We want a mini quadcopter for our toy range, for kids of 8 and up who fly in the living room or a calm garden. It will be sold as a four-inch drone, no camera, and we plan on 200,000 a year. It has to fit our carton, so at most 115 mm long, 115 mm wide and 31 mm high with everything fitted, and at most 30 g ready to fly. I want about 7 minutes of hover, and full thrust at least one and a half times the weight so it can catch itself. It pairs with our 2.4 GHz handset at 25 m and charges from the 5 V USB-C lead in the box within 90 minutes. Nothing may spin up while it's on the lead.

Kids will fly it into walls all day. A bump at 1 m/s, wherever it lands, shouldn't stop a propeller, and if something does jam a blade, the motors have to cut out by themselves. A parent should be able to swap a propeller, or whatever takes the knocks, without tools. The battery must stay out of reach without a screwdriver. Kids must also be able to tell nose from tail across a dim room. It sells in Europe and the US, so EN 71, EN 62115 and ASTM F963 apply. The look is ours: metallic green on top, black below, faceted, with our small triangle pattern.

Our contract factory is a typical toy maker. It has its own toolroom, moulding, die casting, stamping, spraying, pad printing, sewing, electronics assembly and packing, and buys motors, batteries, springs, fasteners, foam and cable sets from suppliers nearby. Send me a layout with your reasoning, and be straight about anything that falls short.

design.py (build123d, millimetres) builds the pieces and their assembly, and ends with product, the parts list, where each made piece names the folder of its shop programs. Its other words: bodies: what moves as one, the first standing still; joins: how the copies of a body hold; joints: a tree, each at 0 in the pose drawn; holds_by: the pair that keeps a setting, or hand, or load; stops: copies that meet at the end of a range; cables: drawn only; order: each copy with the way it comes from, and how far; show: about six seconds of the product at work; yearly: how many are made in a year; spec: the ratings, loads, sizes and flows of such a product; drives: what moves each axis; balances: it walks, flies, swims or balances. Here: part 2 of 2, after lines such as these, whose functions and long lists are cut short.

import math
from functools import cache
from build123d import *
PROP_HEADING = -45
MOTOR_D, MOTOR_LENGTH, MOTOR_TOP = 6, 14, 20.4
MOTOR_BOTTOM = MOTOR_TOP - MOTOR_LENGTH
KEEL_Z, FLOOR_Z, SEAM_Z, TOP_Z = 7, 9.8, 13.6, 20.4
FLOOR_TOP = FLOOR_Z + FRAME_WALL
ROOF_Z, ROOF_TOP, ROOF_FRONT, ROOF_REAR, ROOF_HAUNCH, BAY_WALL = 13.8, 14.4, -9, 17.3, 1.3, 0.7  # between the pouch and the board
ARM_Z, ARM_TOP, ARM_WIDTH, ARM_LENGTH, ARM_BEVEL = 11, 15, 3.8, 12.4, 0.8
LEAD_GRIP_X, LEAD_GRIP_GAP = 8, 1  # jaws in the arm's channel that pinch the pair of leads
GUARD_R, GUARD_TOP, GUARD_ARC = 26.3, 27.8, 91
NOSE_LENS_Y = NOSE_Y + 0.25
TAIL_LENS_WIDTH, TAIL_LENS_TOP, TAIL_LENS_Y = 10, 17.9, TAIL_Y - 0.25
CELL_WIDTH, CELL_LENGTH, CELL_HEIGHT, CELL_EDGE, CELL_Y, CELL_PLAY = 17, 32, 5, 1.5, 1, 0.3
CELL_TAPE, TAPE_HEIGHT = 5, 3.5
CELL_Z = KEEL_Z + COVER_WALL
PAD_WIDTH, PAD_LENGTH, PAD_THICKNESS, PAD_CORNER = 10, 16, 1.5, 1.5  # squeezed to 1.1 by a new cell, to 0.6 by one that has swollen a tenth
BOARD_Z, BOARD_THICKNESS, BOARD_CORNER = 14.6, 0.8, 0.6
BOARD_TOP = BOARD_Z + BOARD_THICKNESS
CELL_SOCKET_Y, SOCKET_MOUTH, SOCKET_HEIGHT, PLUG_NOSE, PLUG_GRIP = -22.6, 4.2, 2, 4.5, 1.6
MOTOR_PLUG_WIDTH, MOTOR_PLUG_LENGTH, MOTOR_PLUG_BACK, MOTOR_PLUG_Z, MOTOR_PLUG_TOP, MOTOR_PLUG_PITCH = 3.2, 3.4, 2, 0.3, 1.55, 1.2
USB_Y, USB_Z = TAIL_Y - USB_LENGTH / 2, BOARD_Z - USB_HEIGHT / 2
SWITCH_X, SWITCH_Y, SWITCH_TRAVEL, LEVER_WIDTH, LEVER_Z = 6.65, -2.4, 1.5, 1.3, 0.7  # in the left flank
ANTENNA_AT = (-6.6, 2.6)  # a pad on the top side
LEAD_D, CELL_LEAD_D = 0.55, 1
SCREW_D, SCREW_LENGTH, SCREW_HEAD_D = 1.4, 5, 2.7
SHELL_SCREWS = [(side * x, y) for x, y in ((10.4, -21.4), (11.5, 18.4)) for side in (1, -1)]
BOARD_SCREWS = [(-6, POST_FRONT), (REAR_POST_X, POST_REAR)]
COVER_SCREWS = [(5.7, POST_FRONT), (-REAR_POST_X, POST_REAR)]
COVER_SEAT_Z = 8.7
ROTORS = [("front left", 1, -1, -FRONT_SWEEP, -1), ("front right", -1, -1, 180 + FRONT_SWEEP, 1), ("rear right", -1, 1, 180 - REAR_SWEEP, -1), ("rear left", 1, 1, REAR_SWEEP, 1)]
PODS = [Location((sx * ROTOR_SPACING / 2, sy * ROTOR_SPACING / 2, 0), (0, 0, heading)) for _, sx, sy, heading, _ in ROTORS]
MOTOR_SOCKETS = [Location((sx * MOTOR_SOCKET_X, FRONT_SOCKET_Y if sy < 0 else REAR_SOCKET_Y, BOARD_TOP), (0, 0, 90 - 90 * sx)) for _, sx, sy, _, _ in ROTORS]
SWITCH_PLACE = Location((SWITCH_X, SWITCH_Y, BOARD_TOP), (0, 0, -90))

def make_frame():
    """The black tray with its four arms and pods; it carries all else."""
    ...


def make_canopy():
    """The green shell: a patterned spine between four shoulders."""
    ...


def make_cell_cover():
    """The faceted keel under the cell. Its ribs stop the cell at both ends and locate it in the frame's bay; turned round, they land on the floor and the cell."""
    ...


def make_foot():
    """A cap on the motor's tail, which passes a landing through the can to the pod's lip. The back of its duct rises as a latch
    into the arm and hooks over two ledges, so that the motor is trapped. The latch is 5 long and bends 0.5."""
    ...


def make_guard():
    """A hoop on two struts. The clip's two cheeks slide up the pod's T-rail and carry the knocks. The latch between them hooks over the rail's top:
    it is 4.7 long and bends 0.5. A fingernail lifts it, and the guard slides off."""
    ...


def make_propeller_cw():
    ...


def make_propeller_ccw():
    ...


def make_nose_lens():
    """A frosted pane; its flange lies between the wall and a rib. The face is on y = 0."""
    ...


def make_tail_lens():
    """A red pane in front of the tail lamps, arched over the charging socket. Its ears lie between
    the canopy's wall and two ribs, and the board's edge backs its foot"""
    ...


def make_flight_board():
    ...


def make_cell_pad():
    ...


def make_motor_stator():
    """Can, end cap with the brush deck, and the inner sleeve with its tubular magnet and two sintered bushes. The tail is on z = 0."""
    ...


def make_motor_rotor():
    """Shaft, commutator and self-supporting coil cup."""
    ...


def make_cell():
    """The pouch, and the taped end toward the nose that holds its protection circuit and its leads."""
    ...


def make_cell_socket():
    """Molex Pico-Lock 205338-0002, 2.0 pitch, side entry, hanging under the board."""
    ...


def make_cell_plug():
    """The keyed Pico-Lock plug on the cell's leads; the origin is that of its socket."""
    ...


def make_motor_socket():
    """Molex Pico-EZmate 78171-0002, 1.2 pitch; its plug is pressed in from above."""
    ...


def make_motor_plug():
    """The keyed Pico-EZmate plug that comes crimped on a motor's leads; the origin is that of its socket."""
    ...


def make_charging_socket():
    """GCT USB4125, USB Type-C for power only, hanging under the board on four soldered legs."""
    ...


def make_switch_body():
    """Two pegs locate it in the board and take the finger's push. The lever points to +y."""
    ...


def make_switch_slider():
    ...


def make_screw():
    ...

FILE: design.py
if __name__ == "__main__":
    stator, rotor, screw = make_motor_stator(), make_motor_rotor(), make_screw()
    motors = [place * Pos(0, 0, MOTOR_BOTTOM) for place in PODS]
    hubs = [Location(place.position, (0, 0, PROP_HEADING)) for place in PODS]
    assembly = Compound(children=[
        Location() * make_frame(),  # Frame-1
        Location() * make_canopy(),  # Canopy-1
        Location() * make_cell_cover(),  # Cell cover-1
        *[place * make_guard() for place in PODS],  # Guard
        *[place * make_foot() for place in PODS],  # Foot
        *[place * stator for place in motors[0::2]],  # Motor CW stator
        *[place * rotor for place in motors[0::2]],  # Motor CW rotor
        *[place * stator for place in motors[1::2]],  # Motor CCW stator
        *[place * rotor for place in motors[1::2]],  # Motor CCW rotor
        *[place * make_propeller_cw() for place in hubs[0::2]],  # Propeller CW
        *[place * make_propeller_ccw() for place in hubs[1::2]],  # Propeller CCW
        Location((0, NOSE_LENS_Y, FLOOR_TOP)) * make_nose_lens(),  # Nose lens-1
        Location((0, TAIL_LENS_Y, SEAM_Z)) * make_tail_lens(),  # Tail lens-1
        Location((0, 0, BOARD_Z)) * make_flight_board(),  # Flight board-1
        Location((0, CELL_SOCKET_Y, BOARD_Z)) * make_cell_socket(),  # Cell socket-1
        Location((0, CELL_SOCKET_Y, BOARD_Z)) * make_cell_plug(),  # Cell plug-1
        *[place * make_motor_socket() for place in MOTOR_SOCKETS],  # Motor socket
        *[place * make_motor_plug() for place in MOTOR_SOCKETS],  # Motor plug
        Location((0, USB_Y, BOARD_Z)) * make_charging_socket(),  # Charging socket-1
        SWITCH_PLACE * make_switch_body(),  # Switch body-1
        SWITCH_PLACE * Pos(SWITCH_TRAVEL / 2, 0) * make_switch_slider(),  # Switch slider-1
        Location((0, CELL_Y + CELL_TAPE / 2, ROOF_Z - PAD_THICKNESS)) * make_cell_pad(),  # Cell pad-1
        Location((0, CELL_Y, CELL_Z)) * make_cell(),  # Cell-1
        *[Location((x, y, BOARD_TOP)) * screw for x, y in BOARD_SCREWS],  # Board screw
        *[Location((x, y, ARM_Z), (180, 0, 0)) * screw for x, y in SHELL_SCREWS],  # Shell screw
        *[Location((x, y, COVER_SEAT_Z), (180, 0, 0)) * screw for x, y in COVER_SCREWS],  # Cover screw
    ])


def motor_copy(k, piece):
    """The copy of a motor's part, or of the propeller, on rotor k."""
    hand = "CCW" if ROTORS[k][4] > 0 else "CW"
    return f"Propeller {hand}-{k // 2 + 1}" if piece == "propeller" else f"Motor {hand} {piece}-{k // 2 + 1}"


def way_point(place, at, along):
    """A point of a cable and its direction, both given in that place's frame."""
    return ["frame", list((place * Pos(*at)).position), list((place * Pos(*along)).position - place.position)]


def motor_lead(k, pole):
    """Out of the motor's tail, round in the foot, up its duct, over its latch, along the arm's channel, through a slack dip in the shoulder and over the board's edge to the plug."""
    _, sx, sy, _, sense = ROTORS[k]
    bend, run, rise = 1.7, 13.75, MOTOR_D / 2 + 0.5
    in_arm = [((2 * bend - rise, MOTOR_BOTTOM), (0, -1)), ((bend - rise, MOTOR_BOTTOM - bend), (-1, 0)), ((-rise, MOTOR_BOTTOM), (0, 1)), ((-rise, run - bend), (0, 1)), ((-rise - bend, run), (-1, 0)), ((-LEAD_GRIP_X - 1, run), (-1, 0)), ((-ARM_LENGTH, run - 1), (-1, -0.4))]
    through = [way_point(PODS[k], (x, -pole * LEAD_D / 2, z), (dx, 0, dz)) for (x, z), (dx, dz) in in_arm]
    across, edge, level = -pole * MOTOR_PLUG_PITCH / 2, 2.9, 0.85
    swing = -sx * sy * 0.9
    in_body = [((edge + 4.3, across + swing, level - 4.3), (-1, 0, 0)), ((edge + 1.9, across, level - 1.9), (0, 0, 1)), ((edge, across, level), (-1, 0, 0)), ((MOTOR_PLUG_BACK, across, level), (-1, 0, 0))]
    through += [way_point(MOTOR_SOCKETS[k], at, along) for at, along in in_body]
    colour = {(-1, 1): "red", (-1, -1): "blue", (1, 1): "white", (1, -1): "black"}[sense, pole]
    return {"d": LEAD_D, "finish": f"{colour} plastic", "through": through}


def cell_lead(side, colour):
    """From the plug in one falling loop to the cell's taped end: 25 long, enough to plug in with the cell out of its bay."""
    plug_end, cell_end = CELL_SOCKET_Y + SOCKET_MOUTH + PLUG_GRIP, CELL_Y - CELL_LENGTH / 2
    bend, high, low = 3 * CELL_LEAD_D, BOARD_Z - SOCKET_HEIGHT / 2, CELL_Z + 2
    way = [
        ((1, plug_end, high), (0, 1, 0)),
        ((1, plug_end + 1.5, high), (0, 1, 0)),
        ((1 + bend, plug_end + 1.5 + bend, high - 0.3), (1, 0, -0.1)),
        ((1 + 2 * bend, plug_end + 1.5, high - 0.9), (0, -1, -0.25)),
        ((1 + 2 * bend, plug_end, high - 1.3), (0, -1, -0.3)),
        ((1 + bend, plug_end - bend, low + 1), (-1, 0, -0.3)),
        ((1, plug_end, low), (0, 1, 0)),
        ((1, cell_end, low), (0, 1, 0)),
    ]
    return {"d": CELL_LEAD_D, "finish": f"{colour} plastic", "through": [["frame", [side * x, y, z], [side * dx, dy, dz]] for (x, y, z), (dx, dy, dz) in way]}


def antenna():
    """A quarter wave of wire, 31 long, soldered flat on its pad, that lies forward under the canopy's spine."""
    x, y = ANTENNA_AT
    way = [((x, y, BOARD_TOP + 0.25), (0, -1, 0)), ((x + 0.6, y - 3.5, 17), (0.3, -1, 0.6)), ((x + 2.6, y - 9, 18.4), (0.2, -1, 0)), ((x + 6, y - 29, 18.6), (0.1, -1, 0))]
    return {"d": 0.5, "finish": "white plastic", "through": [["frame", list(at), list(along)] for at, along in way]}


FOUR = range(len(ROTORS))
PLUGS, SOCKETS = [f"Motor plug-{k + 1}" for k in FOUR], [f"Motor socket-{k + 1}" for k in FOUR]
BLACK = "#262629 plastic"
MOTOR_CW = "coreless DC motor 0614, 3.7 V 0.9 A, 50000 rpm free, 0.8 shaft, clockwise, red and blue leads"
MOTOR_CCW = "coreless DC motor 0614, 3.7 V 0.9 A, 50000 rpm free, 0.8 shaft, anticlockwise, white and black leads"
SWITCH = "slide switch MSK-12C02, SPDT 50 mA, 2.5 mm lever"
SCREW = f"TAPPING {SCREW_D}x{SCREW_LENGTH}"
FULL_RPM = 35000
UP, DOWN = [0, 0, 1], [0, 0, -1]


def spin(turns):
    return {name: sense * 360 * n for (name, _, _, _, sense), n in zip(ROTORS, turns)}


product = {
    "name": "Four-inch toy quadcopter",
    "yearly": 200000,
    "pieces": {
        "Frame": {"folder": "frame", "material": "PA6", "finish": BLACK},
        "Canopy": {"folder": "canopy", "material": "ABS", "finish": "#9aa878 paint"},  # the paint is metallic
        "Cell cover": {"folder": "cell_cover", "material": "PA6", "finish": BLACK},
        "Guard": {"folder": "guard", "material": "PA6", "finish": BLACK},
        "Foot": {"folder": "foot", "material": "PA6", "finish": BLACK},
        "Propeller CW": {"folder": "propeller_cw", "material": "PA6", "finish": "#55555a plastic"},
        "Propeller CCW": {"folder": "propeller_ccw", "material": "PA6", "finish": "#55555a plastic"},
        "Nose lens": {"folder": "nose_lens", "material": "PC", "finish": "#d2d2d8 plastic"},
        "Tail lens": {"folder": "tail_lens", "material": "PC", "finish": "#c0281e plastic"},
        "Flight board": {"folder": "flight_board", "material": "FR4", "finish": "green plastic"},
        "Cell pad": {"folder": "cell_pad", "material": "foam", "finish": "black foam"},  # soft self-adhesive polyurethane
        "Motor CW stator": {"bought": MOTOR_CW, "material": "steel", "finish": "nickel", "grams": 1.45},
        "Motor CW rotor": {"bought": MOTOR_CW, "material": "steel", "finish": "copper", "grams": 0.3},
        "Motor CCW stator": {"bought": MOTOR_CCW, "material": "steel", "finish": "nickel", "grams": 1.45},
        "Motor CCW rotor": {"bought": MOTOR_CCW, "material": "steel", "finish": "copper", "grams": 0.3},
        "Cell": {"bought": "lithium-polymer cell 501730, 3.7 V 200 mAh 25C, 50C for 10 s, 32 long with protection circuit", "finish": "aluminium", "grams": 5.5},
        "Cell plug": {"bought": "Molex Pico-Lock 205341-0202 plug, 2.0 pitch, 6.5 A, keyed", "material": "PA6", "finish": "white plastic", "grams": 0.1},
        "Cell socket": {"bought": "Molex Pico-Lock 205338-0002 socket, 2.0 pitch, 6.5 A", "material": "PA6", "finish": "white plastic", "grams": 0.15},
        "Motor plug": {"bought": "Molex Pico-EZmate 78172-0002 plug, 1.2 pitch, 3 A, keyed", "material": "PA6", "finish": "white plastic", "grams": 0.02},
        "Motor socket": {"bought": "Molex Pico-EZmate 78171-0002 socket, 1.2 pitch, 3 A", "material": "PA6", "finish": "white plastic", "grams": 0.03},
        "Charging socket": {"bought": "GCT USB4125 USB Type-C socket, power only, 20000 matings", "material": "steel", "finish": "nickel", "grams": 0.6},
        "Switch body": {"bought": SWITCH, "material": "steel", "finish": "nickel", "grams": 0.08},
        "Switch slider": {"bought": SWITCH, "material": "PA6", "finish": "black plastic", "grams": 0.01},
        "Board screw": {"bought": SCREW},
        "Shell screw": {"bought": SCREW},
        "Cover screw": {"bought": SCREW},
    },
    "bodies": {
        "frame": ["Frame-1"],
        **{f"{ROTORS[k][0]} rotor": [motor_copy(k, "rotor"), motor_copy(k, "propeller")] for k in FOUR},
        "slider": ["Switch slider-1"],
    },
    "joins": [
        *[[motor_copy(k, "stator"), "Frame-1", "press"] for k in FOUR],
        *[[f"Foot-{k + 1}", motor_copy(k, "stator"), "press"] for k in FOUR],
        *[[f"Foot-{k + 1}", "Frame-1", "snap"] for k in FOUR],
        *[[f"Guard-{k + 1}", "Frame-1", "snap"] for k in FOUR],
        *[[motor_copy(k, "propeller"), motor_copy(k, "rotor"), "press"] for k in FOUR],
        *[[part, "Flight board-1", "solder"] for part in ("Cell socket-1", "Charging socket-1", "Switch body-1", *SOCKETS)],
        # The plugs hold by their own latches
        ["Cell plug-1", "Cell socket-1", "press"],
        *[[plug, socket, "press"] for plug, socket in zip(PLUGS, SOCKETS)],
        ["Cell pad-1", "Frame-1", "glue"],  # by its adhesive face, under the roof of the bay
    ],
    "joints": [
        *[{"name": ROTORS[k][0], "type": "hinge", "on": "frame", "moves": f"{ROTORS[k][0]} rotor", "at": list(PODS[k].position + Vector(0, 0, MOTOR_TOP)), "axis": UP} for k in FOUR],
        {"name": "power", "type": "slide", "on": "frame", "moves": "slider", "at": [SWITCH_X, SWITCH_Y - SWITCH_TRAVEL / 2, BOARD_TOP + LEVER_Z], "axis": [0, -1, 0], "range": [-SWITCH_TRAVEL, 0], "holds_by": ["Switch body-1", "Switch slider-1"]},
    ],
    "stops": [{"joint": "power", "at": end, "between": ["Switch slider-1", "Switch body-1"]} for end in (-SWITCH_TRAVEL, 0)],
    # Each rotor is driven one way only, in the sense that ROTORS gives; the hinges turn both ways
    "drives": [{"joint": ROTORS[k][0], "by": [motor_copy(k, "stator"), motor_copy(k, "rotor")], "rated": 0.0003, "peak": 0.0006, "speed": FULL_RPM * 6, "brake": False} for k in FOUR],
    "balances": True,
    # CELL    3.7 V: from the protected cell (5 A, 10 A for 10 s) by its two leads and the keyed plug to J1.
    #         1.4 A in hover, 3.7 A at full thrust, 4.9 A with all four motors at their current limit.
    # VBAT    from CELL through the 6.3 A fuse F1, which only a fault on the board opens.
    # CHARGE  5 V, 0.2 A: from the USB-C socket J2 to the charger U5, which feeds VBAT.
    #         By Q6 and D8 the charger lights the right tail lamp D7 until the cell is full.
    # VSYS    3.7 V, 4.9 A: from VBAT through the MOSFET Q5. The slide switch SW1 ties its gate to CHARGE, which is low without a USB lead:
    #         switching off, or plugging in, cuts drives and logic, so no motor starts on the lead and the charge ends.
    # +2V8    2.8 V, 40 mA: from VSYS through U4, for the controller U1, the motion sensor U2 (I2C) and the receiver U3 (SPI).
    # Motors  from VSYS, each by two leads through its foot and arm to a keyed 3 A plug, with a low-side MOSFET, a flywheel diode and a shunt:
    #         front left M1, Q1, D1, R21; front right M2, Q2, D2, R22; rear right M3, Q3, D3, R23; rear left M4, Q4, D4, R24.
    #         0.9 A at full thrust; a winding of 1.23 ohm takes 3 A at start or stall. U1 reads each shunt in every pulse, holds
    #         each motor to a mean of 1.2 A (40% duty at stall, the four in turn), and stops all four if one stays blocked for 0.2 s.
    # Lamps   5 to 10 mA each, into U1: white D5 behind the nose lens and red D6 behind the tail lens from VSYS, red D7 beside D6 from VBAT.
    # The antenna wire goes to U3. There is no brake, encoder or fan.
    "cables": [*[motor_lead(k, pole) for k in FOUR for pole in (1, -1)], cell_lead(-1, "red"), cell_lead(1, "black"), antenna()],
    "order": [
        {"put": ["Frame-1"]},
        *[{"put": [motor_copy(k, "stator"), motor_copy(k, "rotor")], "from": DOWN, "travel": 20} for k in FOUR],
        # Before the feet go on, each motor's plug is passed up through the window in the floor, and its leads are pressed between the jaws in the arm.
        {"put": [f"Foot-{k + 1}" for k in FOUR], "from": DOWN, "travel": 14},
        {"put": ["Cell pad-1"], "from": DOWN, "travel": 10},
        {"group": "board", "steps": [
            {"put": ["Flight board-1"]},
            {"put": ["Switch body-1", "Switch slider-1"], "from": UP, "travel": 5},
            {"put": SOCKETS, "from": UP, "travel": 5},
            {"put": ["Cell socket-1", "Charging socket-1"], "from": DOWN, "travel": 8},
        ]},
        {"put": ["@board"], "from": UP, "travel": 20},
        {"put": ["Board screw-1", "Board screw-2"], "from": UP, "travel": 12},
        {"put": PLUGS, "from": UP, "travel": 8},
        {"put": ["Nose lens-1", "Tail lens-1"], "from": UP, "travel": 15},
        {"put": ["Canopy-1"], "from": UP, "travel": 20},
        {"put": [f"Shell screw-{k + 1}" for k in FOUR], "from": DOWN, "travel": 12},
        # The plug hangs on the cell's leads and goes in while the cell is still out of its bay.
        {"put": ["Cell plug-1"], "path": [[0, 6, 0], [0, 0, -15]]},
        {"put": ["Cell-1"], "from": DOWN, "travel": 15},
        {"put": ["Cell cover-1"], "from": DOWN, "travel": 15},
        {"put": ["Cover screw-1", "Cover screw-2"], "from": DOWN, "travel": 12},
        {"put": [f"Guard-{k + 1}" for k in FOUR], "from": DOWN, "travel": 25},
        {"put": [motor_copy(k, "propeller") for k in FOUR], "from": UP, "travel": 10},
    ],
    "show": [
        {"move": {"power": -SWITCH_TRAVEL}, "seconds": 0.3},
        {"move": {"power": 0}, "seconds": 0.3},
        {"light": True, "seconds": 0.4},
        {"move": spin((1, 1, 1, 1)), "seconds": 1},
        {"move": spin((4, 4, 4, 4)), "seconds": 1.2, "steady": True},
        {"move": spin((6, 6, 7, 7)), "seconds": 1, "steady": True},
        {"move": spin((9, 8, 9, 10)), "seconds": 1, "steady": True},
        {"move": spin((12, 10, 12, 12)), "seconds": 1, "steady": True},
    ],
    "spec": {"grams": 25, "size": [104, 104, GUARD_TOP], "volts": 3.7, "watts": 5, "run_hours": 0.12},
}
